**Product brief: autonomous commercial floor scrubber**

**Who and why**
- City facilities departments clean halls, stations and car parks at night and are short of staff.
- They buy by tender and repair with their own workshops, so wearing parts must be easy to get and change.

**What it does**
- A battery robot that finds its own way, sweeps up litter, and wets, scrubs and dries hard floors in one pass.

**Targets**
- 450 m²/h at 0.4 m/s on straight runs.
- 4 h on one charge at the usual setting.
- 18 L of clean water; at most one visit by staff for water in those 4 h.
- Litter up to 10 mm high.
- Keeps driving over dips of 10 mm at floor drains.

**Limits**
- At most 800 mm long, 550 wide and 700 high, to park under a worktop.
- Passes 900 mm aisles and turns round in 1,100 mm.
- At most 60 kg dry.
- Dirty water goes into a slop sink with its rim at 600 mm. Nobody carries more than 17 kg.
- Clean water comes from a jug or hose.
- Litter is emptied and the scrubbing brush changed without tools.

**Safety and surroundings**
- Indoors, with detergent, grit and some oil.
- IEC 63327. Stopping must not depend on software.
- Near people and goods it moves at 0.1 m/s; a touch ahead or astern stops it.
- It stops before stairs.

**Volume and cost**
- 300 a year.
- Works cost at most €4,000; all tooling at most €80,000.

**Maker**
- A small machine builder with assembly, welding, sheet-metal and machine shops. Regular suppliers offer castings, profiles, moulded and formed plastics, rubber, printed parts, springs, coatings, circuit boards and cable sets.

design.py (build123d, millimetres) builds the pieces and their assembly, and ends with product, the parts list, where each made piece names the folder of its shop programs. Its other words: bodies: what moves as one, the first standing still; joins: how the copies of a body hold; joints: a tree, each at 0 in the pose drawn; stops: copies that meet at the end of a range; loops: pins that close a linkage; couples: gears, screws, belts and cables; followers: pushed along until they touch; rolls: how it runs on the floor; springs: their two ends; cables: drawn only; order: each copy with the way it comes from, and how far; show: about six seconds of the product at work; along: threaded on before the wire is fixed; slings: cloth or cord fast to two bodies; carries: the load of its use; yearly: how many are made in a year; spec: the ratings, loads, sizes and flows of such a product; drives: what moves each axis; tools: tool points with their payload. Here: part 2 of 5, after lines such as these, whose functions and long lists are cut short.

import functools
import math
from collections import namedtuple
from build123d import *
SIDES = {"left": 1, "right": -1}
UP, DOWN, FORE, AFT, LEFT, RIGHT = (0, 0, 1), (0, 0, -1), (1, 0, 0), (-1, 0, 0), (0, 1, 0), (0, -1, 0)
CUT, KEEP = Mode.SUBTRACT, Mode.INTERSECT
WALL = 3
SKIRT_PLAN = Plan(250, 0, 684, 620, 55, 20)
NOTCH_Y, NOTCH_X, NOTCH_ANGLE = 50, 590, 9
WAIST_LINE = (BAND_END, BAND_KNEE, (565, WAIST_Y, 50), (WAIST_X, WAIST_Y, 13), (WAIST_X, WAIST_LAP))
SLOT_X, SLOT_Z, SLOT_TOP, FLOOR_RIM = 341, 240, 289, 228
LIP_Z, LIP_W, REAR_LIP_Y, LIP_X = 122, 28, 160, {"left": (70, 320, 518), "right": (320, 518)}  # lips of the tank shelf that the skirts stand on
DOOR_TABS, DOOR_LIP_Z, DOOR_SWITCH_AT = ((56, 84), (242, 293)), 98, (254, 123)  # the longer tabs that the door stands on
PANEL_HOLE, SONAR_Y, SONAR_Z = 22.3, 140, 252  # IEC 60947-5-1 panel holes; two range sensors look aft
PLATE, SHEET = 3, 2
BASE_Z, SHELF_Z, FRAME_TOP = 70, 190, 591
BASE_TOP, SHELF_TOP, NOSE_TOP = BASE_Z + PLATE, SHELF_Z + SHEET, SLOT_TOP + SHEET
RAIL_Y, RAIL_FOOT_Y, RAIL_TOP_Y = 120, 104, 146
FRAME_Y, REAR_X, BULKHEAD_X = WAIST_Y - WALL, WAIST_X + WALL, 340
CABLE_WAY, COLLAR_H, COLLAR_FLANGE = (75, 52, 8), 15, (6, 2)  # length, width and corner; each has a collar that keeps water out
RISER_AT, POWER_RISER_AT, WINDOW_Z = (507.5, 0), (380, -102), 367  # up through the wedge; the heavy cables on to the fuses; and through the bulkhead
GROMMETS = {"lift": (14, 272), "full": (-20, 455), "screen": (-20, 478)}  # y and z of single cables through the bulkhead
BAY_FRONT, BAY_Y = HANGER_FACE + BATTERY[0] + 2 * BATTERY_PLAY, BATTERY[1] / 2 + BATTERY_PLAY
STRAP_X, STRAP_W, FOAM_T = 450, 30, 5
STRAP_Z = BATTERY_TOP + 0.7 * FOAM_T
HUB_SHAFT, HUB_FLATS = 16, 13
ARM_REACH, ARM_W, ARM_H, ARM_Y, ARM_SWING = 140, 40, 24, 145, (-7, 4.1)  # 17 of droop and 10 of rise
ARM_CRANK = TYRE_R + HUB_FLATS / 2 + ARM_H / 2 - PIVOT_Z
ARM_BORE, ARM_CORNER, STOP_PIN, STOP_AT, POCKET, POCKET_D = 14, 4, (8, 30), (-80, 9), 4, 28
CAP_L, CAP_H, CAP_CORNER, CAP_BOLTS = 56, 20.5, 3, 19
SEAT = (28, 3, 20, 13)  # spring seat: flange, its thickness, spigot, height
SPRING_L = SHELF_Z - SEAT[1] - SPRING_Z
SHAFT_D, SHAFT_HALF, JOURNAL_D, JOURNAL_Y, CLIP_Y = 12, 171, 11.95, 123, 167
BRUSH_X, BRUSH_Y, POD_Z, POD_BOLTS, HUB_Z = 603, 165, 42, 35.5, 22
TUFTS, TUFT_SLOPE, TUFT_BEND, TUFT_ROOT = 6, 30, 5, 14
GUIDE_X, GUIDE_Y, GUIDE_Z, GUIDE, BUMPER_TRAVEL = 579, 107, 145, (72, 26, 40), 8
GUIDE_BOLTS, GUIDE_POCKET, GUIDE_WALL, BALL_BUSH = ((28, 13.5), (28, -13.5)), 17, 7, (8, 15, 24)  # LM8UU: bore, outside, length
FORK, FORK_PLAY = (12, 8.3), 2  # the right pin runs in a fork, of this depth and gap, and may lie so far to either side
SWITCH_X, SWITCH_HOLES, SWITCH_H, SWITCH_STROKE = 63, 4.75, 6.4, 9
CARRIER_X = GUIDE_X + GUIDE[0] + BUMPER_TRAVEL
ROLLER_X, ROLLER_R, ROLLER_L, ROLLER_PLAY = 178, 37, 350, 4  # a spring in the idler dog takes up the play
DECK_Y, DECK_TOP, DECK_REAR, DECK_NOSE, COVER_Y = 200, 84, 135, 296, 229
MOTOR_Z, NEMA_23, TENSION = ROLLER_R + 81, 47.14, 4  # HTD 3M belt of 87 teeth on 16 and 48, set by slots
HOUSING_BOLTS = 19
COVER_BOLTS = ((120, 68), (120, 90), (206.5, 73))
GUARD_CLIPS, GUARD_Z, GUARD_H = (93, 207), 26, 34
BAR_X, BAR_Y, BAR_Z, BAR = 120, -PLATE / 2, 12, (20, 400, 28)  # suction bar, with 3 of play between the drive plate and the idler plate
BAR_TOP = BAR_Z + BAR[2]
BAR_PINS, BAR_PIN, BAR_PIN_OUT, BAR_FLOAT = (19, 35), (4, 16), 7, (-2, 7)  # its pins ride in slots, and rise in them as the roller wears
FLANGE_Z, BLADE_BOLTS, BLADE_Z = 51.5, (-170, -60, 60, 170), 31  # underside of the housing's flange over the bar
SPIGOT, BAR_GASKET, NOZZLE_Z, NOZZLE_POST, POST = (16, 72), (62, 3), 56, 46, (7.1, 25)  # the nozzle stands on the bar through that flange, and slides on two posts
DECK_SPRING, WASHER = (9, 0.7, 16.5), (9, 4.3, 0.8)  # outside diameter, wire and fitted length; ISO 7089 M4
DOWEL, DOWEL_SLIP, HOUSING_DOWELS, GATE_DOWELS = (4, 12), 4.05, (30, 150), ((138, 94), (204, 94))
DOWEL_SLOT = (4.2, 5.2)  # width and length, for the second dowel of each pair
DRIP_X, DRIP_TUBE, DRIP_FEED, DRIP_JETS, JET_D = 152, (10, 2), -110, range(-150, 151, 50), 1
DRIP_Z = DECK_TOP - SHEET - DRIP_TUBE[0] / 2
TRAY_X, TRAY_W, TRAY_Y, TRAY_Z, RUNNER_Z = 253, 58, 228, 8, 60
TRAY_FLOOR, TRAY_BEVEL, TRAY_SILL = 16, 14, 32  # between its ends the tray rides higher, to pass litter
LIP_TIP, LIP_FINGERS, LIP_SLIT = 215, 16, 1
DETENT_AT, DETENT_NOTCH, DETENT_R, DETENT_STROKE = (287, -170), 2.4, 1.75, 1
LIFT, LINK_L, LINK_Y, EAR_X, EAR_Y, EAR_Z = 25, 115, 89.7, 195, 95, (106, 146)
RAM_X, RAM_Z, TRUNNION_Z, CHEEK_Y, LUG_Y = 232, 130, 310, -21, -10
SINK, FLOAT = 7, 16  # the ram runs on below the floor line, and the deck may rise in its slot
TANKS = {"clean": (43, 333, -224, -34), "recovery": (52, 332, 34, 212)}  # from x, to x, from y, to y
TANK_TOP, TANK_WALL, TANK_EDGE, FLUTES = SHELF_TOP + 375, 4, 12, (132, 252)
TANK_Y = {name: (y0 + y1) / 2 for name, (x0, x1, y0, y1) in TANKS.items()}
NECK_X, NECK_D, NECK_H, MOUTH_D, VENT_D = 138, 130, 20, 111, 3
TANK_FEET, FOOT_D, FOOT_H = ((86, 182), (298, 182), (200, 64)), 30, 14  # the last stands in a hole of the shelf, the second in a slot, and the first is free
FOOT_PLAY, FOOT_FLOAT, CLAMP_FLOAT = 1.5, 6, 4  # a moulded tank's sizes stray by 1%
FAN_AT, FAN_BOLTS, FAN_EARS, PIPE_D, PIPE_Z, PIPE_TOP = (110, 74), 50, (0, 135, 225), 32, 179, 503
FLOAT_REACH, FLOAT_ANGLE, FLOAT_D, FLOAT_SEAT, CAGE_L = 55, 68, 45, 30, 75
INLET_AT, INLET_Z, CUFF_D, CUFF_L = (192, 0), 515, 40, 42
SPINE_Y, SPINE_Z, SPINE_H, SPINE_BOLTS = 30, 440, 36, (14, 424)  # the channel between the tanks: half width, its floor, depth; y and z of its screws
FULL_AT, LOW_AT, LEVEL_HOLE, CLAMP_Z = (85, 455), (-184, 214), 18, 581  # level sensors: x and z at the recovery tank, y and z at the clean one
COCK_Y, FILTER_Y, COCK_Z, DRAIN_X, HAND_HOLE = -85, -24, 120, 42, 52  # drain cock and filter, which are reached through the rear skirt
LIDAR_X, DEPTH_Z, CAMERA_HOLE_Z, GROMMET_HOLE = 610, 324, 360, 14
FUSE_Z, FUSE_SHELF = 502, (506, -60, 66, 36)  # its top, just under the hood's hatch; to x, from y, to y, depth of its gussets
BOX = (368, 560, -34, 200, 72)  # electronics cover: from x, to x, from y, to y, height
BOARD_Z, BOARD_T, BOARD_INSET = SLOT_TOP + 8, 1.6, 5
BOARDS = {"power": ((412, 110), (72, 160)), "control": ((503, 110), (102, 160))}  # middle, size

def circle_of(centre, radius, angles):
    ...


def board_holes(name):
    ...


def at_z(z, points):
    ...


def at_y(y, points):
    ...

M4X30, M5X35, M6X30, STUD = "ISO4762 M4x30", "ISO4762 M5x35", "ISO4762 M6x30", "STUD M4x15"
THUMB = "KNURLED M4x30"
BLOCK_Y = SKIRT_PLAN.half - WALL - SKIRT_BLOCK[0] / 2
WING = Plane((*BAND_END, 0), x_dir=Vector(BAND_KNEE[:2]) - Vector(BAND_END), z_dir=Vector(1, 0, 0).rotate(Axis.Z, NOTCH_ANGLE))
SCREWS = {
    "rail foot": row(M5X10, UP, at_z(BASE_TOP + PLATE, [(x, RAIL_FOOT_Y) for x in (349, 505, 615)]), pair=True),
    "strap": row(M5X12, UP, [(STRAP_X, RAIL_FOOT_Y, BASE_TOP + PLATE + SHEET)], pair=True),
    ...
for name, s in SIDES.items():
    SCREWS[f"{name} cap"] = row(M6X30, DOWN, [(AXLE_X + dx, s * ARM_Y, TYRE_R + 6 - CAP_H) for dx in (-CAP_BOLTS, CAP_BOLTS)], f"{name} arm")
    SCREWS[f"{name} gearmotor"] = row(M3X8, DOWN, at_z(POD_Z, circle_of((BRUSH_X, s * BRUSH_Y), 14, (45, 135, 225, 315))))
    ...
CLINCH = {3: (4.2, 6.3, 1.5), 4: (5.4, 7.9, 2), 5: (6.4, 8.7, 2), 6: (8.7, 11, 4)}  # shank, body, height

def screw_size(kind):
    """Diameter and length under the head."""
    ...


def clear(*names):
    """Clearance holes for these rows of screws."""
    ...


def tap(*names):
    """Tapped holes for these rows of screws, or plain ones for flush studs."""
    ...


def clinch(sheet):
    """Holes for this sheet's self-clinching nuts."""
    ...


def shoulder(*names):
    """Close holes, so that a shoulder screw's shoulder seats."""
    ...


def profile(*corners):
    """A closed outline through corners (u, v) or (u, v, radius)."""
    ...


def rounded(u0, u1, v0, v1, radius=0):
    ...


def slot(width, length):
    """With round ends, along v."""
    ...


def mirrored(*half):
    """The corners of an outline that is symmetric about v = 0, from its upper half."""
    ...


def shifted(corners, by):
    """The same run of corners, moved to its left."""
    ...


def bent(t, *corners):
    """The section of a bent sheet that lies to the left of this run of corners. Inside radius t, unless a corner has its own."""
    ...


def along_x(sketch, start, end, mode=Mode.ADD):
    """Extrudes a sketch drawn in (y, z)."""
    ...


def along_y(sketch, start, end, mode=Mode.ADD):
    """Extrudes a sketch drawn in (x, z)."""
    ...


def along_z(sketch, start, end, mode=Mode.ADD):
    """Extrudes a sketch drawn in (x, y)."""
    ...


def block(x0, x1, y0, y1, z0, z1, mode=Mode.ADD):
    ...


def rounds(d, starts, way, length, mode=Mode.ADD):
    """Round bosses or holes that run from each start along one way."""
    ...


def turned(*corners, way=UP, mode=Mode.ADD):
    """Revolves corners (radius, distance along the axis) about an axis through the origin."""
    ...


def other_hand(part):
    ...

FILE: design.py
def make_battery_strap():
    foot, top, half, front = BASE_TOP + PLATE, STRAP_Z, BAY_Y, BAY_FRONT
    with BuildPart() as strap:
        along_x(bent(SHEET, (-115, foot), (-half, foot), (-half, top), (half, top), (half, foot), (115, foot)), STRAP_X - STRAP_W / 2, STRAP_X + STRAP_W / 2)
        for s in (1, -1):  # fingers in front of the battery
            along_y(bent(SHEET, (STRAP_X, top), (front, top), (front, top - 16)), s * 28, s * 52)
        clear("strap")
    return strap.part


def cable_way(grow=0):
    length, width, corner = CABLE_WAY
    return rounded(-length / 2 - grow, length / 2 + grow, -width / 2 - grow, width / 2 + grow, corner + grow)


COLLARS = {  # on the sheet's upper or wet face
    "Tank shelf": [Pos(*RISER_AT, SHELF_TOP)],
    "Nose shelf": [Pos(*RISER_AT, NOSE_TOP), Pos(*POWER_RISER_AT, NOSE_TOP) * Rot(0, 0, 90)],
    "Bulkhead": [Plane((BULKHEAD_X - SHEET, 0, WINDOW_Z), x_dir=UP, z_dir=AFT).location],
}


def cable_ways(sheet):
    for place in COLLARS[sheet]:
        extrude(place * cable_way(), amount=-SHEET, dir=place.z_axis.direction, mode=CUT)


def collar_bore():
    with BuildPart() as bore:
        extrude(Plane.XY.offset(-SHEET - 1) * cable_way(-2), amount=SHEET + 1 + COLLAR_H, dir=UP, taper=-0.5)
    return bore.part


def make_riser_collar():
    """Bedded on its sheet in sealant, it keeps water out of a cable way, and the cables off its edge."""
    width, thickness = COLLAR_FLANGE
    with BuildPart() as collar:
        along_z(cable_way(-0.2), -SHEET - 1, 0)
        along_z(cable_way(width), 0, thickness)
        extrude(Plane.XY.offset(thickness) * cable_way(0.5), amount=COLLAR_H - thickness, dir=UP, taper=1)
        add(collar_bore(), mode=CUT)
    return collar.part


def make_tank_shelf():
    lip = LIP_Z + SHEET
    with BuildPart() as shelf:
        along_z(profile(*mirrored((645, 70, 10), (612, 195, 20), (560, 222), (535, 222), (535, 227), (44, 227), (44, 222), (30, 222), (30, 206), (25, 206))), SHELF_Z, SHELF_TOP)
        along_x(bent(SHEET, (FRAME_Y, 143), (FRAME_Y, SHELF_TOP), (-FRAME_Y, SHELF_TOP), (-FRAME_Y, 143)), 44, 535)
        along_y(bent(SHEET, (30, SHELF_TOP), (REAR_X, SHELF_TOP), (REAR_X, 143)), -206, 206)
        for name, s in SIDES.items():
            along_y(bent(SHEET, (REAR_X, 145), (REAR_X, lip), (WALL + 1, lip)), s * REAR_LIP_Y - LIP_W / 2, s * REAR_LIP_Y + LIP_W / 2)
            for x in LIP_X[name]:
                along_x(bent(SHEET, *[(s * BLOCK_Y + s * 5, lip), (s * FRAME_Y, lip), (s * FRAME_Y, 145)][::s]), x - LIP_W / 2, x + LIP_W / 2)
            along_z(rounded(232, 290, s * 48, s * 110, 10), SHELF_Z, SHELF_TOP, CUT)  # spilt water drains onto the deck
            free, slotted, fixed = [Vector(x, s * y, SHELF_Z) for x, y in TANK_FEET]
            rounds(FOOT_D + FOOT_PLAY, [fixed], UP, SHEET, CUT)
            rounds(FOOT_D + FOOT_FLOAT, [free], UP, SHEET, CUT)
            with BuildSketch(Plane(slotted, x_dir=slotted - fixed, z_dir=UP)):
                SlotOverall(FOOT_D + FOOT_FLOAT, FOOT_D + FOOT_PLAY)
            extrude(amount=SHEET, mode=CUT)
        for start, end in DOOR_TABS:
            along_x(bent(SHEET, (-FRAME_Y, 145), (-FRAME_Y, DOOR_LIP_Z + SHEET), (-BLOCK_Y - 5, DOOR_LIP_Z + SHEET)), start, end)
        rounds(8.4, at_y(-FRAME_Y, [DOOR_SWITCH_AT]), LEFT, SHEET, CUT)
        along_x(rounded(COCK_Y - 22, FILTER_Y + 22, COCK_Z - 21, 160, 8), REAR_X, REAR_X + SHEET)  # tab for drain cock and filter
        rounds(PANEL_HOLE, [(REAR_X, y, COCK_Z) for y in (COCK_Y, FILTER_Y)], FORE, SHEET, CUT)
        along_z(rounded(98, 258, -33, 33, 10), SHELF_Z, SHELF_TOP, CUT)  # suction hose and lift actuator
        cable_ways("Tank shelf")
        rounds(46, at_z(SHELF_Z, [FAN_AT]), UP, SHEET, CUT)
        clear("shelf", "spring seat", "rear wall", "bulkhead", "post foot", "floor foot", "lidar", "left skirt", "right skirt", "rear skirt")
        tap("fan", "pump", "valve")
        clinch("Tank shelf")
    return shelf.part


def make_rear_wall():
    with BuildPart() as wall:
        along_z(bent(SHEET, (42, 222), (REAR_X, 222), (REAR_X, -222), (42, -222)), 202, 575)
        along_y(bent(SHEET, (42, FRAME_TOP), (REAR_X, FRAME_TOP), (REAR_X, SHELF_TOP), (42, SHELF_TOP)), -210, 210)
        for z0, z1 in ((215, 410), (440, 530)):
            along_x(rounded(-160, 160, z0, z1, 15), 10, 30, CUT)
        rounds(11, [(33, s * RAIL_TOP_Y, FRAME_TOP) for s in (1, -1)], DOWN, SHEET, CUT)  # for the driver
        clear("rear wall")
        tap("guide rear")
        clinch("Rear wall")
    return wall.part


def make_bulkhead():
    """Parts the tanks' wet bay from the electrics in the nose."""
    back = BULKHEAD_X - SHEET
    with BuildPart() as wall:
        along_z(bent(SHEET, (312, -FRAME_Y), (BULKHEAD_X, -FRAME_Y), (BULKHEAD_X, FRAME_Y), (312, FRAME_Y)), 202, 575)
        along_y(bent(SHEET, (365, FRAME_TOP), (back, FRAME_TOP), (back, SHELF_TOP), (365, SHELF_TOP)), -220, 220)
        cable_ways("Bulkhead")
        rounds(GROMMET_HOLE, [(back, y, z) for y, z in GROMMETS.values()], FORE, SHEET, CUT)
        rounds(LEVEL_HOLE, [(back, *LOW_AT)], FORE, SHEET, CUT)
        for s in (1, -1):
            along_y(rounded(305, 350, 353, 363, 3), s * 224, s * 240, CUT)  # flank sensor's cable
        rounds(11, [(353, s * RAIL_TOP_Y, FRAME_TOP) for s in (1, -1)], DOWN, SHEET, CUT)  # for the driver
        clear("bulkhead", "guide front")
        tap("clamp", "check", "fuse shelf")
        clinch("Bulkhead")
    return wall.part


def make_fuse_shelf():
    """Carries bus block, main fuse and contactors. It hangs on two studs, and its gussets stand on the bulkhead."""
    end, right, left, depth = FUSE_SHELF
    under, start = FUSE_Z - SHEET, BULKHEAD_X + 8
    with BuildPart() as shelf:
        along_y(bent(SHEET, (BULKHEAD_X, FUSE_Z + 26), (BULKHEAD_X, under), (end, under)), right + 6, left - 6)
        along_x(bent(SHEET, (left, under - 6), (left, FUSE_Z), (right, FUSE_Z), (right, under - 6)), start, end)
        for y in (right, left - SHEET):
            along_y(profile((end, under - 5), (BULKHEAD_X, under - 5), (BULKHEAD_X, under - depth), (start + 8, under - depth), (end, under - 12)), y, y + SHEET)
        clear("fuse shelf")
        clinch("Fuse shelf")
    return shelf.part


def make_nose_shelf():
    """Also the roof of the lidar slot."""
    band = shifted(WAIST_LINE, WALL + 0.2)
    edge = FRAME_Y - 0.2
    with BuildPart() as shelf:
        along_z(profile(*mirrored((NOTCH_X, NOTCH_Y - SHEET), (band[0][0] + 0.2, NOTCH_Y - SHEET), band[1], band[2], (530, edge), (530, 225), (470, 225), (470, edge),
                                  (BULKHEAD_X + 1, edge), (BULKHEAD_X + 1, 208), (348, 208))), SLOT_TOP, NOSE_TOP)
        along_y(bent(SHEET, (BULKHEAD_X, 320), (BULKHEAD_X, SLOT_TOP), (350, SLOT_TOP)), -205, 205)
        along_x(bent(SHEET, (-FRAME_Y, 378), (-FRAME_Y, SLOT_TOP), (FRAME_Y, SLOT_TOP), (FRAME_Y, 378)), 473, 527)
        cable_ways("Nose shelf")
        rounds(4.2, at_z(SLOT_TOP, board_holes("power") + board_holes("control")), UP, SHEET, CUT)  # self-clinching standoffs
        clear("nose", "post head")
        tap("niche", "computer", "box")
        clinch("Nose shelf")
    return shelf.part


def make_sensor_niche():
    behind = WING.origin - WING.z_dir * WALL
    corner, tip = behind - WING.x_dir * 1.6, behind + WING.x_dir * 27
    with BuildPart() as niche:
        along_z(bent(SHEET, *reversed(mirrored((tip.X, tip.Y), (corner.X, corner.Y), (NOTCH_X, corner.Y)))), NOSE_TOP + 6, 378)
        along_y(bent(SHEET, (564, NOSE_TOP), (NOTCH_X, NOSE_TOP), (NOTCH_X, NOSE_TOP + 8)), -40, 40)
        rounds(GROMMET_HOLE, [(NOTCH_X - SHEET, 0, CAMERA_HOLE_Z)], FORE, SHEET, CUT)
        clear("niche", "depth camera")
        clinch("Sensor niche")
    return niche.part


def make_actuator_cheek():
    with BuildPart() as cheek:
        along_y(profile((266, 200), (328, 200), (328, 216), (RAM_X + 8, TRUNNION_Z + 13, 10), (RAM_X - 14, TRUNNION_Z + 13, 10), (RAM_X - 14, 290), (266, 208)), CHEEK_Y - PLATE, CHEEK_Y)
        along_x(bent(PLATE, (CHEEK_Y - PLATE, 202), (CHEEK_Y - PLATE, SHELF_TOP), (14, SHELF_TOP)), 266, 328)
        clear("cheek")
        shoulder("trunnion")
    return cheek.part


def make_tank_clamp():
    """Holds the clean tank down on its feet. It is pushed down on the tank in its slots before its nuts are tightened."""
    face = BULKHEAD_X - SHEET
    with BuildPart() as clamp:
        along_y(bent(SHEET, (face - 36, TANK_TOP), (face, TANK_TOP), (face, CLAMP_Z + CLAMP_FLOAT + 6)), TANK_Y["clean"] - 35, TANK_Y["clean"] + 35)
        for stud in SCREWS["clamp"].places:
            along_x(Pos(stud.position.Y, CLAMP_Z) * slot(4.5, 4.5 + 2 * CLAMP_FLOAT), face - SHEET, face, CUT)
    return clamp.part


def make_tank_guide():
    """A channel between the tanks. It steadies both, and carries the suction hose's cuff and the level sensor."""
    rear, front, under, top = REAR_X + SHEET, BULKHEAD_X - SHEET, SPINE_Z - SHEET, SPINE_Z + SPINE_H
    with BuildPart() as guide:
        along_x(bent(SHEET, (-SPINE_Y, top), (-SPINE_Y, under), (SPINE_Y, under), (SPINE_Y, top)), rear + 10, front - 10)
        along_y(bent(SHEET, (front, SPINE_BOLTS[1] - 10), (front, SPINE_Z), (rear, SPINE_Z), (rear, SPINE_BOLTS[1] - 10)), -24, 24)
        rounds(CUFF_D, at_z(under, [INLET_AT]), UP, SHEET, CUT)
        rounds(LEVEL_HOLE, at_y(SPINE_Y, [FULL_AT]), RIGHT, SHEET, CUT)
        clear("guide rear")
        clinch("Tank guide")
    return guide.part


def make_electronics_cover():
    x0, x1, y0, y1, height = BOX
    t, top = 1.5, NOSE_TOP + height
    with BuildPart() as cover:
        along_x(bent(t, (y1, NOSE_TOP + 5), (y1, top), (y0, top), (y0, NOSE_TOP + 5)), x0 + 4, x1 - 4)
        along_y(bent(t, (x1, NOSE_TOP + 1), (x1, top), (x0, top), (x0, NOSE_TOP + 1)), y0 + 4, y1 - 4)
        along_x(bent(t, (y0 - 20, NOSE_TOP), (y0 + t, NOSE_TOP), (y0 + t, NOSE_TOP + 8)), 382, 488)
        along_x(bent(t, (y1 - t, NOSE_TOP + 8), (y1 - t, NOSE_TOP), (y1 + 20, NOSE_TOP)), 382, 488)
        along_x(rounded(-24, 24, NOSE_TOP - 10, top - 12, 6), x0 - 1, x0 + 3, CUT)  # cable ways
        along_y(rounded(494, 550, NOSE_TOP - 10, top - 12, 6), y0 - 1, y0 + 3, CUT)
        along_y(rounded(420, 482, NOSE_TOP + 36, top - 12, 6), y0 - 1, y0 + 3, CUT)
        along_y(rounded(385, 548, NOSE_TOP + 36, top - 12, 6), y1 - 3, y1 + 1, CUT)
        clear("box")
    return cover.part


def post(d, length, thread, depth):
    with BuildPart() as piece:
        turned((0, 0), (d / 2 - 0.5, 0), (d / 2, 0.5), (d / 2, length - 0.5), (d / 2 - 0.5, length), (0, length))
        rounds(thread, [(0, 0, 0), (0, 0, length - depth)], UP, depth, CUT)
    return piece.part


NOSE_POST_SIZE, FLOOR_POST_SIZE = (12, SLOT_TOP - SHELF_TOP, 5, 14), (10, SLOT_Z - WALL - SHELF_TOP, 4, 12)


def make_nose_post():
    return post(*NOSE_POST_SIZE)


def make_floor_post():
    return post(*FLOOR_POST_SIZE)


# ---- Suspension, side brushes and bumper guides
def arm_outline():
    end, h = -ARM_REACH - CAP_L / 2, ARM_H / 2
    return profile((end, ARM_CRANK - h, ARM_CORNER), (end + CAP_L + 6, ARM_CRANK - h, 40), (-h, -h, 40), (h, -h, ARM_CORNER), (h, h, ARM_CORNER), (end + CAP_L + 6, ARM_CRANK + h, 40), (end, ARM_CRANK + h, ARM_CORNER))


def make_wheel_arm():  # about its pivot
    top = ARM_CRANK + ARM_H / 2
    with BuildPart() as arm:
        along_y(arm_outline(), -ARM_W / 2, ARM_W / 2)
        rounds(ARM_BORE, [(0, -ARM_W / 2, 0)], LEFT, ARM_W, CUT)
        rounds(STOP_PIN[0], at_y(-ARM_W / 2, [STOP_AT]), LEFT, ARM_W, CUT)
        rounds(POCKET_D, [(-ARM_REACH, 0, top)], DOWN, POCKET, CUT)
        rounds(6, [(-ARM_REACH + dx, 0, top) for dx in (-CAP_BOLTS, CAP_BOLTS)], DOWN, ARM_H, CUT)
    return arm.part


CAP_SLOT = (HUB_SHAFT + 0.2, HUB_FLATS - 0.5)  # 0.5 short of the flats, so that the screws clamp the shaft


def make_axle_cap():
    with BuildPart() as cap:
        along_z(rounded(-CAP_L / 2, CAP_L / 2, -ARM_W / 2, ARM_W / 2, CAP_CORNER), -CAP_H, 0)
        block(-CAP_SLOT[0] / 2, CAP_SLOT[0] / 2, -ARM_W, ARM_W, -CAP_SLOT[1], 0, CUT)
        rounds(6.6, [(dx, 0, 0) for dx in (-CAP_BOLTS, CAP_BOLTS)], DOWN, CAP_H, CUT)
    return cap.part


CLIP_GROOVE = (9, 1.15)  # DIN 6799 9


def make_cross_shaft():
    r, groove, width = JOURNAL_D / 2, CLIP_GROOVE[0] / 2, CLIP_GROOVE[1]
    end = [(SHAFT_D / 2, JOURNAL_Y), (r, JOURNAL_Y), (r, CLIP_Y), (groove, CLIP_Y), (groove, CLIP_Y + width), (r, CLIP_Y + width), (r, SHAFT_HALF - 0.8), (r - 0.8, SHAFT_HALF), (0, SHAFT_HALF)]
    with BuildPart() as shaft:
        turned(*mirrored(*end))
    return shaft.part


def make_spring_seat():
    flange, lip, spigot, height = SEAT
    with BuildPart() as seat:
        turned((2.5, 0), (flange / 2, 0), (flange / 2, lip), (spigot / 2, lip), (spigot / 2, height - 1), (spigot / 2 - 1, height), (2.5, height))
    return seat.part


def tube(outer, bore, length):
    with BuildPart() as piece:
        turned((bore / 2, 0), (outer / 2, 0), (outer / 2, length), (bore / 2, length))
    return piece.part


WHEEL_SPRING, BUMPER_SPRING = (26, 2.5), (14, 1)  # outside diameter and wire


def make_wheel_spring():
    return tube(WHEEL_SPRING[0], WHEEL_SPRING[0] - 2 * WHEEL_SPRING[1], SPRING_L)


def make_bumper_spring():
    return tube(BUMPER_SPRING[0], BUMPER_SPRING[0] - 2 * BUMPER_SPRING[1], GUIDE_POCKET + BUMPER_TRAVEL)


POD_R, POD_H, POD_SCREWS = 41, BASE_Z - POD_Z, (90, 180, 270)
GEARMOTOR_HOLES = circle_of((0, 0), 14, (45, 135, 225, 315))


def make_brush_pod():
    bosses = circle_of((0, 0), POD_BOLTS, POD_SCREWS)
    with BuildPart() as pod:
        turned((11.2, 0), (POD_R - 0.5, 0, 3.5), (POD_R, POD_H), (POD_R - 2.5, POD_H), (POD_R - 3, 3, 1), (11.2, 3))
        drafted(8, at_z(2, bosses), UP, POD_H - 2)
        drafted(3.8, at_z(0, bosses), UP, POD_H / 2, CUT)
        drafted(2.9, at_z(POD_H, bosses), DOWN, POD_H / 2 + 1, CUT)
        rounds(3.4, at_z(0, GEARMOTOR_HOLES), UP, 3, CUT)
    return pod.part


def tuft_places():
    return [Rot(0, 0, 360 * k / TUFTS) * Pos(6, 0, 10) * Rot(0, 90 + TUFT_SLOPE, 0) for k in range(TUFTS)]


def make_brush_hub():
    with BuildPart() as hub:
        turned((1.7, 0), (14, 0, 1.5), (14, 12), (9, 16), (1.7, 16))
        with BuildSketch(Plane.XY.offset(3)):  # for the 6 mm D-shaft
            Circle(3.1)
            with Locations((4.6, 0)):
                Rectangle(4, 8, mode=CUT)
        extrude(amount=13, mode=CUT)
        with Locations(*tuft_places()):
            Cylinder(2.05, TUFT_ROOT, align=(Align.CENTER, Align.CENTER, Align.MIN), mode=CUT)
    return hub.part


def guide_blank(way, start, pocket):
    """A block with its screw holes, the pin's way of this diameter from x = start on, and a pocket of this depth."""
    length, width, height = GUIDE
    with BuildPart() as guide:
        block(0, length, -width / 2, width / 2, -height / 2, height / 2)
        rounds(way, [(start, 0, 0)], FORE, length, CUT)
        rounds(BALL_BUSH[1], [(length, 0, 0)], AFT, pocket, CUT)
        rounds(5.5, at_y(-width / 2, GUIDE_BOLTS), LEFT, width, CUT)
        rounds(1.7, [(SWITCH_X, dy, height / 2) for dy in (-SWITCH_HOLES, SWITCH_HOLES)], DOWN, 9, CUT)
    return guide.part


def make_guide_block():  # on the left; its two ball bushings alone set the bumper's line
    return guide_blank(BALL_BUSH[0] + 1, 0, GUIDE[0] - GUIDE_WALL)


def make_fork_block():  # on the right; it only keeps the bumper level, whatever the rails' spacing
    depth, gap = FORK
    with BuildPart() as fork:
        add(guide_blank(BALL_BUSH[0] + 2 * FORK_PLAY, depth - 2, GUIDE_POCKET))
        block(0, depth, -GUIDE[1], GUIDE[1], -gap / 2, gap / 2, CUT)
    return fork.part


def make_bumper_carrier():
    bow, centre, front = SKIRT_PLAN.bow - WALL - 0.1, SKIRT_PLAN.nose - SKIRT_PLAN.bow, CARRIER_X + PLATE
    knee = math.sqrt(bow ** 2 - (front - centre) ** 2)
    tip = (centre + math.sqrt(bow ** 2 - (knee + 30) ** 2), knee + 30)
    with BuildPart() as carrier:
        along_z(bent(PLATE, *reversed(mirrored(tip, (front, knee)))), 125, 178)
        shoulder("guide pin")
    return carrier.part


# ---- Cleaning deck
BAR_PORT, BAR_CHANNEL = (10, 50), (14, BAR[1] - 24, 14)
COVER_LINE = ((106, 22), (120, 8), (220, 8), (220, 104))
LIP_NOTCH = ((203, 8), (220, 27))  # lets the tray's lip by; the tray's grip closes it
TRAY_NOTCH = ((220, 56), (213, 56), (213, 80), (220, 87))  # lets the tray's flange by
TOWER_LINE = ((210, 104), (210, 152, 8), (146, 152, 8), (146, 104))


def nozzle_posts():
    return [(BAR_X, BAR_Y + s * NOZZLE_POST, FLANGE_Z) for s in (1, -1)]


def make_deck_housing():
    with BuildPart() as housing:
        along_y(bent(SHEET, (106, FLANGE_Z), (DECK_REAR + SHEET, FLANGE_Z), (DECK_REAR + SHEET, DECK_TOP - SHEET), (DECK_NOSE, DECK_TOP - SHEET)), -DECK_Y, DECK_Y)
        along_z(Pos(BAR_X, BAR_Y) * slot(SPIGOT[0] + 1, SPIGOT[1] + 1), FLANGE_Z, FLANGE_Z + SHEET, CUT)
        rounds(POST[0], nozzle_posts(), UP, SHEET, CUT)  # self-clinching standoffs
        rounds(10, [(DRIP_X, DRIP_FEED, DECK_TOP)], DOWN, SHEET, CUT)
        rounds(CLINCH[6][0], at_z(DECK_TOP, [DETENT_AT]), DOWN, SHEET, CUT)
    return housing.part


def housing_dowels():
    return circle_of((ROLLER_X, ROLLER_R), HOUSING_BOLTS, HOUSING_DOWELS)


def dowel_holes(y, dowels):
    """In a plate from this y on, for two dowels at one height: a reamed hole places the front one, and a slot along their line takes the rear one."""
    rear, front = sorted(dowels)
    rounds(DOWEL_SLIP, at_y(y, [front]), LEFT, PLATE, CUT)
    along_y(Pos(*rear) * Rot(0, 0, 90) * slot(*DOWEL_SLOT), y, y + PLATE, CUT)

def pin_slot(grow):
    """The lower pin of the suction bar meets one end, and the upper pin the other."""
    low, high = BAR_PINS[0] + BAR_FLOAT[0], BAR_PINS[1] + BAR_FLOAT[1]
    return Pos(BAR_X, (low + high) / 2) * slot(BAR_PIN[0] + 0.3 + grow, high - low + BAR_PIN[0] + grow)


def end_holes(y):
    """In a plate from this y on: the roller's shaft, its housing's dowels, and the slot of the suction bar's pins."""
    rounds(22, [(ROLLER_X, y, ROLLER_R)], LEFT, PLATE, CUT)
    dowel_holes(y, housing_dowels())
    along_y(pin_slot(0), y, y + PLATE, CUT)


def make_drive_plate():
    with BuildPart() as plate:
        along_y(profile((106, 22), (116, 12), (222, 12), (222, RUNNER_Z - 1), (285, RUNNER_Z - 1), (285, 54), (DECK_NOSE + 2, 54), (DECK_NOSE + 2, 90, 4), (240, 90), (220, 104),
                        *TOWER_LINE, (106, 104, 6)), DECK_Y, DECK_Y + PLATE)
        end_holes(DECK_Y)
        with BuildSketch(Plane.XZ.offset(-DECK_Y)):  # NEMA 23 pilot and screws
            with Locations((ROLLER_X, MOTOR_Z)):
                SlotCenterToCenter(TENSION, 38.5, rotation=90)
                with GridLocations(NEMA_23, NEMA_23, 2, 2):
                    SlotCenterToCenter(TENSION, 4.5, rotation=90)
        extrude(amount=-PLATE, mode=CUT)
        clear("drive housing")
        clinch("Drive plate")
    return plate.part


def make_gate_plate():  # suction bar, roller and tray come out through it
    with BuildPart() as plate:
        along_y(profile((106, FLANGE_Z), (139, FLANGE_Z), (139, 64), (DECK_NOSE + 2, 64), (DECK_NOSE + 2, 90, 4), (240, 90), (220, 104), (106, 104, 6)), -DECK_Y - PLATE, -DECK_Y)
        rounds(2 * ROLLER_R + 3, [(ROLLER_X, -DECK_Y, ROLLER_R)], RIGHT, PLATE, CUT)
        rounds(DOWEL[0], at_y(-DECK_Y, GATE_DOWELS), RIGHT, PLATE, CUT)
        tap("flush plug")  # into the drip bar's end
        clinch("Gate plate")
    return plate.part


def make_idler_plate():  # it stands on two dowels, under three thumb screws
    with BuildPart() as plate:
        along_y(profile((106, 22), (116, 12), (206, 12), LIP_NOTCH[1], *TRAY_NOTCH, (220, 104), (106, 104, 6)), -DECK_Y - 2 * PLATE, -DECK_Y - PLATE)
        end_holes(-DECK_Y - 2 * PLATE)
        dowel_holes(-DECK_Y - 2 * PLATE, GATE_DOWELS)
        rounds(12, [(DRIP_X, -DECK_Y - PLATE, DRIP_Z)], RIGHT, PLATE, CUT)  # round the flushing plug
        clear("right cover", "idler housing")
    return plate.part


def make_deck_ear():
    with BuildPart() as ear:
        along_x(bent(PLATE, (0, EAR_Z[1] - DECK_TOP + 11), (0, 0), (22, 0)), -17, 17)
        rounds(6.1, [(0, 0, z - DECK_TOP) for z in EAR_Z], LEFT, PLATE, CUT)
    return ear.part


def make_lift_lug():
    pin = RAM_Z - DECK_TOP
    with BuildPart() as lug:
        along_x(bent(PLATE, (-26, 0), (0, 0), (0, pin + 12)), -15, 15)
        with BuildSketch(Plane.XZ):
            with Locations((0, pin - FLOAT / 2)):
                SlotCenterToCenter(FLOAT - 0.2, 10.2, rotation=90)
        extrude(amount=PLATE, mode=CUT)
    return lug.part


def make_tray_runner():
    edge = TRAY_W / 2
    with BuildPart() as runner:
        along_y(bent(1.5, (edge + 1.5, RUNNER_Z - 1.5), (edge + 12, RUNNER_Z - 1.5), (edge + 12, DECK_TOP - SHEET)), -DECK_Y, DECK_Y)
    return runner.part


TRAY_EDGE, TRAY_FLANGE, TRAY_TOP, END_WALL = TRAY_W / 2, 6.5, RUNNER_Z - 3, 2.5
TRAY_LINE = ((-TRAY_EDGE, RUNNER_Z), (-TRAY_EDGE, TRAY_FLOOR), (TRAY_EDGE - TRAY_BEVEL, TRAY_FLOOR), (TRAY_EDGE, TRAY_FLOOR + TRAY_BEVEL), (TRAY_EDGE, RUNNER_Z))


def make_litter_tray():
    tip = TRAY_EDGE + TRAY_FLANGE
    with BuildPart() as tray:
        along_y(bent(1, (-tip, RUNNER_Z), *TRAY_LINE, (tip, RUNNER_Z)), -DECK_Y, DECK_Y)
        along_z(profile(*mirrored((tip, DECK_Y - 12), (tip - 3.5, DECK_Y), (3.5 - tip, DECK_Y), (-tip, DECK_Y - 12))), 0, 70, KEEP)  # tapered, so that no corner catches
        along_x(rounded(-ROLLER_L / 2, ROLLER_L / 2, TRAY_SILL, 55, 3), -TRAY_EDGE - 1, 2 - TRAY_EDGE, CUT)  # mouth toward the roller
        rounds(3, [(-8, y, TRAY_FLOOR) for y in DRIP_JETS], UP, 1, CUT)  # its water drains ahead of the blades
        block(TRAY_EDGE + 3, tip + 1, DETENT_AT[1] - DETENT_NOTCH / 2, DETENT_AT[1] + DETENT_NOTCH / 2, RUNNER_Z, RUNNER_Z + 1, CUT)
    return tray.part


def make_tray_end():
    """Its plug is bonded into the tray, and seals it."""
    shell = [(-TRAY_EDGE, DECK_Y), (TRAY_EDGE, DECK_Y), (TRAY_EDGE, TRAY_Y, 6), (-TRAY_EDGE, TRAY_Y)]
    plug = [(x, min(z, TRAY_TOP), 0 if z > TRAY_TOP else 1) for x, z in shifted(TRAY_LINE, 1.05)]
    with BuildPart() as end:
        along_z(profile(*shell), TRAY_Z, TRAY_TOP)
        along_z(rounded(END_WALL - TRAY_EDGE, TRAY_EDGE - END_WALL, DECK_Y + END_WALL, TRAY_Y - END_WALL, 3.5), TRAY_Z + END_WALL, TRAY_TOP, CUT)
        along_y(profile(*plug), DECK_Y - 5, DECK_Y)
    return end.part


def make_tray_grip():
    """The outer end. Its finger rail is too high for the gate plate, so the tray goes in one way only."""
    tip, face = LIP_NOTCH[0][0] + 2 - TRAY_X, -TRAY_Y
    with BuildPart() as grip:
        add(other_hand(make_tray_end()))
        along_y(profile((-TRAY_EDGE, TRAY_TOP), (TRAY_EDGE - 6, TRAY_TOP), (TRAY_EDGE - 6, 68, 4), (-TRAY_EDGE, 68, 4)), face, face + END_WALL)
        along_y(profile((tip, TRAY_Z), (-TRAY_EDGE, TRAY_Z), (-TRAY_EDGE, 25), (tip + 15, 25)), face, face + END_WALL)
    return grip.part


LIP_HALF, LIP_ROOT = ROLLER_L / 2 - 3, TRAY_FLOOR + 1


def lip_underside():
    """About the tray's middle: up a finger, and round the channel that grips the sill."""
    back, front, foot = 0.1 - TRAY_EDGE, 0.9 - TRAY_EDGE, TRAY_SILL - 8
    return [(LIP_TIP + 1.5 - TRAY_X, 0.5), (back, LIP_ROOT), (back, TRAY_SILL), (front, TRAY_SILL), (front, foot), (front + 1.6, foot)]


def make_tray_lip():  # each finger lifts 12 before it meets the roller, which then sweeps the litter up over the sill
    back, top = -TRAY_EDGE - 1.5, TRAY_SILL + 1.5
    with BuildPart() as lip:
        along_y(profile(*lip_underside(), (2.5 - TRAY_EDGE, top), (back, top), (back, LIP_ROOT + 0.5), (LIP_TIP - TRAY_X, 0.5)), -LIP_HALF, LIP_HALF)
        with Locations((-TRAY_EDGE, 0, 0)), GridLocations(0, 2 * LIP_HALF / LIP_FINGERS, 1, LIP_FINGERS - 1):
            Box(TRAY_EDGE, LIP_SLIT, 2 * LIP_ROOT, mode=CUT)
    return lip.part


def make_drip_bar():
    side, wall = DRIP_TUBE
    with BuildPart() as bar:
        along_y(rounded(-side / 2, side / 2, -side, 0), -DECK_Y, DECK_Y)
        along_y(rounded(wall - side / 2, side / 2 - wall, wall - side, -wall), -DECK_Y, DECK_Y, CUT)
        rounds(JET_D, [(0, y, -side) for y in DRIP_JETS], UP, wall, CUT)
        rounds(5, [(0, DRIP_FEED, 0)], DOWN, wall, CUT)
    return bar.part


def make_suction_bar():
    width, length, height = BAR
    with BuildPart() as bar:
        block(-width / 2, width / 2, -length / 2, length / 2, 0, height)
        along_z(slot(*BAR_CHANNEL[:2]), 0, BAR_CHANNEL[2], CUT)
        along_z(slot(*BAR_PORT), 0, height, CUT)
        rounds(3, [(-width / 2, y, BLADE_Z - BAR_Z) for y in BLADE_BOLTS], FORE, width, CUT)
        for s in (1, -1):
            rounds(BAR_PIN[0], [(0, s * length / 2, z - BAR_Z) for z in BAR_PINS], (0, -s, 0), BAR_PIN[1] - BAR_PIN_OUT + 1, CUT)
    return bar.part


def make_bar_gasket():  # in a recess of the nozzle's foot, which squeezes it by a quarter
    length, t = BAR_GASKET
    with BuildPart() as gasket:
        along_z(slot(SPIGOT[0], length), -t, 0)
        along_z(slot(*BAR_PORT), -t, 0, CUT)
    return gasket.part


def blade(top, ear, notches=()):
    """Its ears pass under the end plates, and meet the side blades."""
    half = BAR[1] / 2 + 1
    with BuildPart() as piece:
        along_x(rounded(-half, half, 0, top), 0, 2)
        along_x(rounded(-half - PLATE, half + PLATE, 0, ear), 0, 2)
        rounds(3.4, [(0, y, BLADE_Z) for y in BLADE_BOLTS], FORE, 2, CUT)
        for y in notches:
            block(0, 2, y - 1.5, y + 1.5, 0, 4, CUT)
    return piece.part


def make_front_blade():  # notched, to let the water in
    return blade(BAR_TOP, BAR_Z - BAR_FLOAT[1] - 0.5, range(-189, 190, 21))


def make_rear_blade():  # its top is a kerb, so that spray runs off the bar forward
    return blade(FLANGE_Z - BAR_FLOAT[1] - 0.5, 10)


def make_blade_strip():
    with BuildPart() as strip:
        along_x(rounded(-BAR[1] / 2, BAR[1] / 2, 22, BAR_TOP - 1), 0, 1.5)
        rounds(3.4, [(0, y, BLADE_Z) for y in BLADE_BOLTS], FORE, 1.5, CUT)
    return strip.part


NOZZLE_RECESS, NOZZLE_T, NOZZLE_H = 0.75 * BAR_GASKET[1], 4, 52


def make_suction_nozzle():  # two springs press it on the bar, and the blades on the floor
    foot, neck, recess = BAR_TOP - NOZZLE_Z, NOZZLE_H - 24, BAR_GASKET[0] / 2 + 0.5
    with BuildPart() as nozzle:
        along_z(rounded(-12, 12, -NOZZLE_POST - 8, NOZZLE_POST + 8, 6), 0, NOZZLE_T)
        along_z(slot(*SPIGOT), foot, 0)
        block(-SPIGOT[0], SPIGOT[0], -recess, recess, foot, foot + NOZZLE_RECESS, CUT)
        for grow, mode in ((2.5, Mode.ADD), (0, CUT)):
            with BuildSketch(Plane.XY.offset(NOZZLE_T)):
                SlotOverall(BAR_PORT[1] + 2 * grow, BAR_PORT[0] + 2 * grow, rotation=90)
            with BuildSketch(Plane.XY.offset(neck)):
                SlotOverall(22.5 + 2 * grow, 22 + 2 * grow, rotation=90)
            loft(mode=mode)
        turned((11, neck), (14.5, neck), (14.5, neck + 3), (13, neck + 3), (13, NOZZLE_H - 3), (12.5, NOZZLE_H), (11, NOZZLE_H))  # for a 25 mm hose
        along_z(slot(*BAR_PORT), foot, NOZZLE_T, CUT)
        rounds(POST[0] + 0.5, [(0, s * NOZZLE_POST, 0) for s in (1, -1)], UP, NOZZLE_T, CUT)
    return nozzle.part


def make_deck_spring():
    outer, wire, length = DECK_SPRING
    return tube(outer, outer - 2 * wire, length)


COVER_WALL, MOULD_DRAFT, FIN_X = 2.5, 1, GUARD_CLIPS[0] - 15
BELT_COVER = ((*COVER_LINE, *TOWER_LINE, (106, 104, 6)), DECK_Y + PLATE)  # outline and seat
IDLER_COVER = ((*COVER_LINE[:2], *LIP_NOTCH, *TRAY_NOTCH, COVER_LINE[-1], (106, 104, 6)), DECK_Y + 2 * PLATE)
SIDE_BLADE_T, COVER_GAP = 1, 0.8  # a cover stands on its bosses, and its rim squeezes the side blade, which is thin enough to fold as the deck sinks


def cover_cup(corners, seat, inset):
    line = [(corners[0][0], 60), *corners, (corners[0][0], 59)]
    with BuildPart() as cup:
        extrude(Plane.XZ.offset(-seat) * profile(*shifted(line, inset)[1:-1]), amount=COVER_Y - inset - seat, dir=LEFT, taper=MOULD_DRAFT)
    return cup.part


def fin_pad(seat, start, end):
    """Under the fin the wall leans the other way, so that the core draws."""
    with BuildPart() as pad:
        loft([Plane.XZ.offset(-y) * rounded(start + lean, end, GUARD_Z - lean, GUARD_Z + GUARD_H + lean) for y, lean in ((seat, 0.5), (COVER_Y - COVER_WALL, 0))])
    return pad.part


def drafted(d, starts, way, length, mode=Mode.ADD):
    """Moulded bosses or cored holes, of this diameter at their start."""
    with Locations(*[Plane(start, z_dir=way).location for start in starts]):
        Cone(d / 2, d / 2 - length * math.tan(math.radians(0.6)), length, align=(Align.CENTER, Align.CENTER, Align.MIN), mode=mode)


def deck_cover(corners, seat):
    """A cup over one end of the deck, with a fin behind it for the side guard."""
    inside, clips = COVER_Y - COVER_WALL, [(x, GUARD_Z + 15) for x in GUARD_CLIPS]
    with BuildPart() as cover:
        add(cover_cup(corners, seat + COVER_GAP, 0))
        add(fin_pad(seat + COVER_GAP, 105, 108))
        add(cover_cup(corners, seat + COVER_GAP, COVER_WALL), mode=CUT)
        block(FIN_X, 108, inside, COVER_Y, GUARD_Z, GUARD_Z + GUARD_H)
        drafted(11.5, at_y(inside, COVER_BOLTS), RIGHT, inside - seat)
        drafted(6.5, at_y(inside, clips), RIGHT, 5.5)
        drafted(4.9, at_y(seat, COVER_BOLTS), LEFT, COVER_Y - 5 - seat, CUT)
        drafted(8, at_y(COVER_Y, COVER_BOLTS), RIGHT, 5, CUT)
        drafted(2.3, at_y(COVER_Y - 8, clips), LEFT, 8, CUT)
        block(192, 221, COVER_Y - 0.6, COVER_Y, 7, GUARD_Z, CUT)
        block(128, 156, inside, COVER_Y, 17, 19.5, CUT)  # drain
    return cover.part


def make_belt_cover():
    return deck_cover(*BELT_COVER)


def make_idler_cover():
    return other_hand(deck_cover(*IDLER_COVER))


def side_blade(corners, seat, toe, *openings):
    """A cover's gasket, which goes on down to the floor. It shuts the suction bar's end, and in a turn leads the roller's water back to it."""
    with BuildPart() as piece:
        along_y(profile((corners[0][0], 0), (toe, 0), *corners[3:]), seat, seat + SIDE_BLADE_T)
        rounds(HOUSING_D, [(ROLLER_X, seat, ROLLER_R)], LEFT, SIDE_BLADE_T, CUT)
        rounds(12, at_y(seat, COVER_BOLTS), LEFT, SIDE_BLADE_T, CUT)
        for opening in (pin_slot(2), *openings):
            along_y(opening, seat, seat + SIDE_BLADE_T, CUT)
    return piece.part


def make_left_side_blade():
    return side_blade(*BELT_COVER, COVER_LINE[2][0], rounded(ROLLER_X - 28.5, ROLLER_X + 28.5, MOTOR_Z - 30, MOTOR_Z + 30, 5))


def make_right_side_blade():
    x, z = COVER_BOLTS[2]
    return other_hand(side_blade(*IDLER_COVER, LIP_NOTCH[0][0] - 7, rounded(x, 220, z - 6, z + 6), Pos(DRIP_X, DRIP_Z) * slot(12, 13)))


def make_guard_strip():
    with BuildPart() as strip:
        along_y(rounded(GUARD_CLIPS[0] + 15, GUARD_CLIPS[1] - 15, GUARD_Z + 1, GUARD_Z + GUARD_H - 1), -1.5, 1.5)
        along_y(rounded(GUARD_CLIPS[0] + 7.5, GUARD_CLIPS[1] - 7.5, GUARD_Z + 5, GUARD_Z + 25), -1.5, 1.5)
    return strip.part


def make_guard_clip():
    with BuildPart() as clip:
        extrude(rounded(-15, 15, -15, 15, 2), amount=6, dir=UP, taper=MOULD_DRAFT)
        chamfer(clip.edges().group_by(Axis.Z)[-1], 0.8)
        with BuildSketch():
            add(rounded(-12.5, 0, -12.5, 12.5, 1))
            Circle(5, mode=CUT)
        extrude(amount=3, mode=CUT)
        along_z(rounded(2, 5, -12.5, -5.5, 1) + rounded(2, 5, 5.5, 12.5, 1), 0, 3, CUT)
        block(7, 15, -10.3, 10.3, 0, 2.6, CUT)  # squeezes the strip's end
        rounds(3.2, [(0, 0, 0)], UP, 6, CUT)
        rounds(6.5, [(0, 0, 4)], UP, 2, CUT)
    return clip.part


BEARING = (10, 26, 8)  # 6000: bore, outside, width
HOUSING_D, HOUSING_BORE, HOUSING_L, HOUSING_TAP_DEPTH = 48, 22, 21, 14
SHAFT_SEAL = (14, 22, 4)  # DIN 3760: shaft, outside, width


def make_bearing_housing():  # a lip seal and two 6000-2RS bearings, held in by the plate that it is screwed to
    r, bore, seat, depth = HOUSING_D / 2, HOUSING_BORE / 2, BEARING[1] / 2, 2 * BEARING[2]
    with BuildPart() as housing:
        turned((bore, -HOUSING_L), (r - 0.5, -HOUSING_L), (r, 0.5 - HOUSING_L), (r, -0.5), (r - 0.5, 0), (seat + 0.4, 0), (seat, -0.4), (seat, -depth), (bore, -depth))
        rounds(4, at_z(0, circle_of((0, 0), HOUSING_BOLTS, (90, 210, 330))), DOWN, HOUSING_TAP_DEPTH, CUT)
        rounds(DOWEL[0], at_z(0, circle_of((0, 0), HOUSING_BOLTS, HOUSING_DOWELS)), DOWN, DOWEL[1] - PLATE + 1, CUT)
    return housing.part


DOG_D, DOG_FLATS, DOG_L, DOG_RIM, COLLAR_D = 20, 14, 15, 2, 14


def dog_shaft(collar, journal):
    """z = 0 is the roller's end face; the two flats drive its socket."""
    r, neck, seat, end = DOG_D / 2, COLLAR_D / 2, BEARING[0] / 2, collar + journal
    with BuildPart() as shaft:
        turned((0, -DOG_L), (r - 1, -DOG_L), (r, 1 - DOG_L), (r, DOG_RIM), (neck, DOG_RIM), (neck, collar), (seat, collar), (seat, end - 0.5), (seat - 0.5, end), (0, end))
        for s in (1, -1):
            block(s * DOG_FLATS / 2, s * DOG_D, -DOG_D, DOG_D, -DOG_L, 0, CUT)
    return shaft.part


DRIVE_COLLAR, DRIVE_JOURNAL, DRIVE_FLAT = DECK_Y - 16 - ROLLER_L / 2, 40, 12
IDLER_COLLAR, IDLER_JOURNAL, IDLER_TAP_DEPTH = DRIVE_COLLAR + PLATE - ROLLER_PLAY, 15.7, 14
SOCKET_L, SPRING_BORE = DOG_L + 0.5, DECK_SPRING[0] + 0.2
SPRING_DEPTH = DECK_SPRING[2] - ROLLER_PLAY - (SOCKET_L - DOG_L)


def make_drive_shaft():
    end = DRIVE_COLLAR + DRIVE_JOURNAL
    with BuildPart() as shaft:
        add(dog_shaft(DRIVE_COLLAR, DRIVE_JOURNAL))
        block(4, 6, -5, 5, end - DRIVE_FLAT, end, CUT)  # for the pulley's set screw
    return shaft.part


def make_idler_shaft():
    with BuildPart() as shaft:
        add(dog_shaft(IDLER_COLLAR, IDLER_JOURNAL))
        rounds(5, [(0, 0, IDLER_COLLAR + IDLER_JOURNAL)], DOWN, IDLER_TAP_DEPTH, CUT)
        rounds(SPRING_BORE, [(0, 0, -DOG_L)], UP, SPRING_DEPTH, CUT)  # the spring's last coil is opened out, and grips it
    return shaft.part


LINK_W, LINK_T = 18, 8


def make_lift_link():
    with BuildPart() as link:
        with BuildSketch():
            with Locations((LINK_L / 2, 0)):
                SlotCenterToCenter(LINK_L, LINK_W)
        extrude(amount=LINK_T / 2, both=True)
        rounds(10, [(x, 0, -LINK_T / 2) for x in (0, LINK_L)], UP, LINK_T, CUT)
    return link.part


# ---- Tanks. The clean one holds 18.6 L, is filled in place, and drains through its cock in 5 minutes. The recovery tank is full at 12 L; it lifts out by its handle, and is poured out and rinsed.
def tank_feet(name):
    return [(x, math.copysign(y, TANK_Y[name])) for x, y in TANK_FEET]


@functools.cache
def tank_body(name, inset=0):
    x0, x1, y0, y1 = TANKS[name]
    neck, foot, floor, top = NECK_D / 2 - inset, FOOT_D / 2 - inset, SHELF_TOP + inset, TANK_TOP - inset
    rims = lambda r: body.edges().filter_by(GeomType.CIRCLE).filter_by(lambda edge: abs(edge.radius - r) < 0.01).group_by(Axis.Z)
    with BuildPart() as body:
        block(x0 + inset, x1 - inset, y0 + inset, y1 - inset, floor, top)
        fillet(body.edges(), TANK_EDGE - inset)
        rounds(80 + 2 * inset, [(x, y, SHELF_Z) for x in FLUTES for y in (y0 - 35, y1 + 35)], UP, TANK_TOP, CUT)  # stiffening flutes
        rounds(2 * neck, [(NECK_X, TANK_Y[name], top)], UP, NECK_H)
        fillet(rims(neck)[-1], 7 - inset)
        fillet(rims(neck)[0], 2 + inset)
        rounds(2 * foot, at_z(floor, tank_feet(name)), DOWN, FOOT_H)
        fillet(rims(foot)[0], 7 - inset)
        fillet(rims(foot)[-1], 0.5 + inset)
    return body.part


TANK_PORTS = {  # diameter, place on the outside, and way in
    "clean": [(12, (*tank_feet("clean")[2], SHELF_TOP - FOOT_H), UP), (VENT_D, (NECK_X + NECK_D / 2, TANK_Y["clean"], TANK_TOP + 8.5), AFT)],  # outlet in the lowest point; air gets in as the pump draws
    "recovery": [(PIPE_D, (*FAN_AT, SHELF_TOP), UP), (PIPE_D, (INLET_AT[0], TANKS["recovery"][2], INLET_Z), LEFT)],
}


def tank(name):
    with BuildPart() as piece:
        add(tank_body(name))
        add(tank_body(name, TANK_WALL), mode=CUT)
        rounds(MOUTH_D, [(NECK_X, TANK_Y[name], TANK_TOP + NECK_H)], DOWN, TANK_WALL + 1, CUT)
        for d, start, way in TANK_PORTS[name]:
            rounds(d, [start], way, TANK_WALL + 1, CUT)
    return piece.part


def make_clean_tank():
    return tank("clean")


def make_recovery_tank():
    return tank("recovery")


def make_tank_cap():  # a rubber bung with a knob, 0.6 a side tight in the tank's mouth, under which it swells out again
    r = MOUTH_D / 2
    with BuildPart() as cap:
        turned((0, -11), (r - 3, -11), (r + 0.6, -7), (r + 0.6, 0), (NECK_D / 2, 0), (NECK_D / 2, 4), (r - 3.5, 4), (r - 4.5, -7), (7, -7), (6, 9, 2), (0, 9))
    return cap.part


PIPE_L, PIPE_WALL, GASKET_T, CAGE_BORE = PIPE_TOP - PIPE_Z, 2, 2.5, FLOAT_D + 1
BEAD, GROOVE_W, GROOVE_AT, PIPE_LEAD = 0.4, 2, 8, 0.8  # the float's head snaps into a groove this far under the pipe's top, and its cage onto the head


def make_standpipe():
    r, groove = PIPE_D / 2, PIPE_L - GROOVE_AT
    with BuildPart() as pipe:
        turned((r - PIPE_WALL, 0), (r, 0), (r, groove - GROOVE_W), (r - BEAD, groove - GROOVE_W), (r - BEAD, groove), (r, groove),
               (r, PIPE_L - PIPE_LEAD), (r - PIPE_LEAD, PIPE_L), (r - PIPE_WALL, PIPE_L))
    return pipe.part


def make_float_head():
    """About the standpipe's top. The air's only way to the fan is through the seat, which the float ball shuts from below."""
    r, seat, duct = PIPE_D / 2, [(FLOAT_REACH, 0, 0)], lambda width: Pos(FLOAT_REACH / 2, 0) * Rot(0, 0, 90) * slot(width, FLOAT_REACH + width)
    with BuildPart() as head:
        along_z(duct(40), 0, 24.5)
        rounds(PIPE_D + 5, [(0, 0, 0)], DOWN, 12)
        rounds(CAGE_BORE + 6, seat, UP, 3)
        rounds(CAGE_BORE - 2 * BEAD, seat, DOWN, 3)
        rounds(CAGE_BORE, [(FLOAT_REACH, 0, -3)], DOWN, 3)
        along_z(duct(35), 3, 22, CUT)
        turned((0, 0), (r, 0), (r, -GROOVE_AT), (r - BEAD, -GROOVE_AT), (r - BEAD, -GROOVE_AT - 0.6), (r, -GROOVE_AT - GROOVE_W), (r, -11.2), (r + 0.8, -12), (0, -12), mode=CUT)
        rounds(PIPE_D - 2 * PIPE_WALL, [(0, 0, 0)], UP, 3, CUT)
        rounds(CAGE_BORE - 4, seat, DOWN, 6, CUT)
        rounds(FLOAT_SEAT, seat, UP, 3, CUT)
    return head.part


def make_fan_gasket():  # its inner edge is a lip round the standpipe
    with BuildPart() as gasket:
        with BuildSketch():
            Circle(40)
            Circle(PIPE_D / 2 - 0.5, mode=CUT)
        extrude(amount=GASKET_T)
    return gasket.part


def bare_board(name):
    middle, size = BOARDS[name]
    with BuildPart() as board:
        with BuildSketch():
            RectangleRounded(*size, 3)
            with Locations(*[(x - middle[0], y - middle[1]) for x, y in board_holes(name)]):
                Circle(1.6, mode=CUT)
        extrude(amount=BOARD_T)
    return board.part


def make_power_board():
    return bare_board("power")


def make_control_board():
    return bare_board("control")


# ---- Bought parts
HEADS = {"ISO7380": {3: (5.7, 1.65, 2), 4: (7.6, 2.2, 2.5), 5: (9.5, 2.75, 3)}, "ISO4762": {4: (7, 4, 3), 5: (8.5, 5, 4), 6: (10, 6, 5)},
         "TAPPING": {2.2: (4.2, 1.8, 1.3), 2.9: (5.5, 2.4, 1.8), 3.5: (6.6, 2.9, 2.2)}, "ISO7379": {6: (13, 5.5, 4)}}  # across, high, key


def make_screw(kind):
    standard, (d, length) = kind.split()[0], screw_size(kind)
    across, high, key = HEADS[standard][d]
    r, rim = d / 2, across / 2
    head = {"ISO7380": [(rim, 0.15 * high), (0.85 * rim, 0.5 * high), (0.42 * rim, high)], "TAPPING": [(rim, 0.58 * high), (0.68 * rim, high)]}.get(standard, [(rim, 0.9 * high), (0.9 * rim, high)])
    shank = {"TAPPING": [(0.2 * r, -length), (r, 0.8 * d - length), (r, 0)], "ISO7379": [(2.4, -length), (r, 0.6 - length), (r, 11 - length), (3.99, 11 - length), (3.99, 0)]}
    with BuildPart() as screw:
        turned((0, -length), *shank.get(standard, [(0.78 * r, -length), (r, 0.12 * d - length), (r, 0)]), (rim, 0), *head, (0, high))
        with BuildSketch(Plane.XY.offset(high)):
            RegularPolygon(key / 2, 6, major_radius=False)
        extrude(amount=-0.55 * high, mode=CUT)
    return screw.part


def make_thumb_screw():
    d, length = screw_size(THUMB)
    with BuildPart() as screw:
        turned((0, -length), (0.39 * d, -length), (d / 2, 0.12 * d - length), (d / 2, 0), (3.75, 0), (3.75, 9), (8, 9), (8, 13, 0.5), (0, 13))
    return screw.part


def make_nut(d, flats, high):
    with BuildPart() as nut:
        with BuildSketch():
            RegularPolygon(flats / 2, 6, major_radius=False)
            Circle(d / 2, mode=CUT)
        extrude(amount=high)
    return nut.part


def make_lock_nut(d, flats, steel, high):
    with BuildPart() as nut:
        add(make_nut(d, flats, steel))
        turned((d / 2, steel), (0.47 * flats, steel), (0.47 * flats, high - 0.6), (0.4 * flats, high), (d / 2, high))
    return nut.part


def make_clinch_nut(d):
    shank, body, high = CLINCH[d]
    with BuildPart() as nut:
        turned((d / 2, -0.9), (shank / 2, -0.9), (shank / 2, 0), (body / 2, 0), (body / 2, high), (d / 2, high))
    return nut.part


def make_stud():
    d, length = screw_size(STUD)
    with BuildPart() as stud:
        turned((0, 0), (d / 2, 0), (d / 2, length - 0.12 * d), (0.39 * d, length), (0, length))
    return stud.part


def make_stop_pin():
    """Its grooves swell the half that is driven into the arm."""
    r, length = STOP_PIN[0] / 2, STOP_PIN[1]
    with BuildPart() as pin:
        turned((0, 0), (r - 0.8, 0), (r, 0.8), (r, 9), (r + 0.04, length / 2), (r, length - 0.8), (r - 0.8, length), (0, length))
    return pin.part
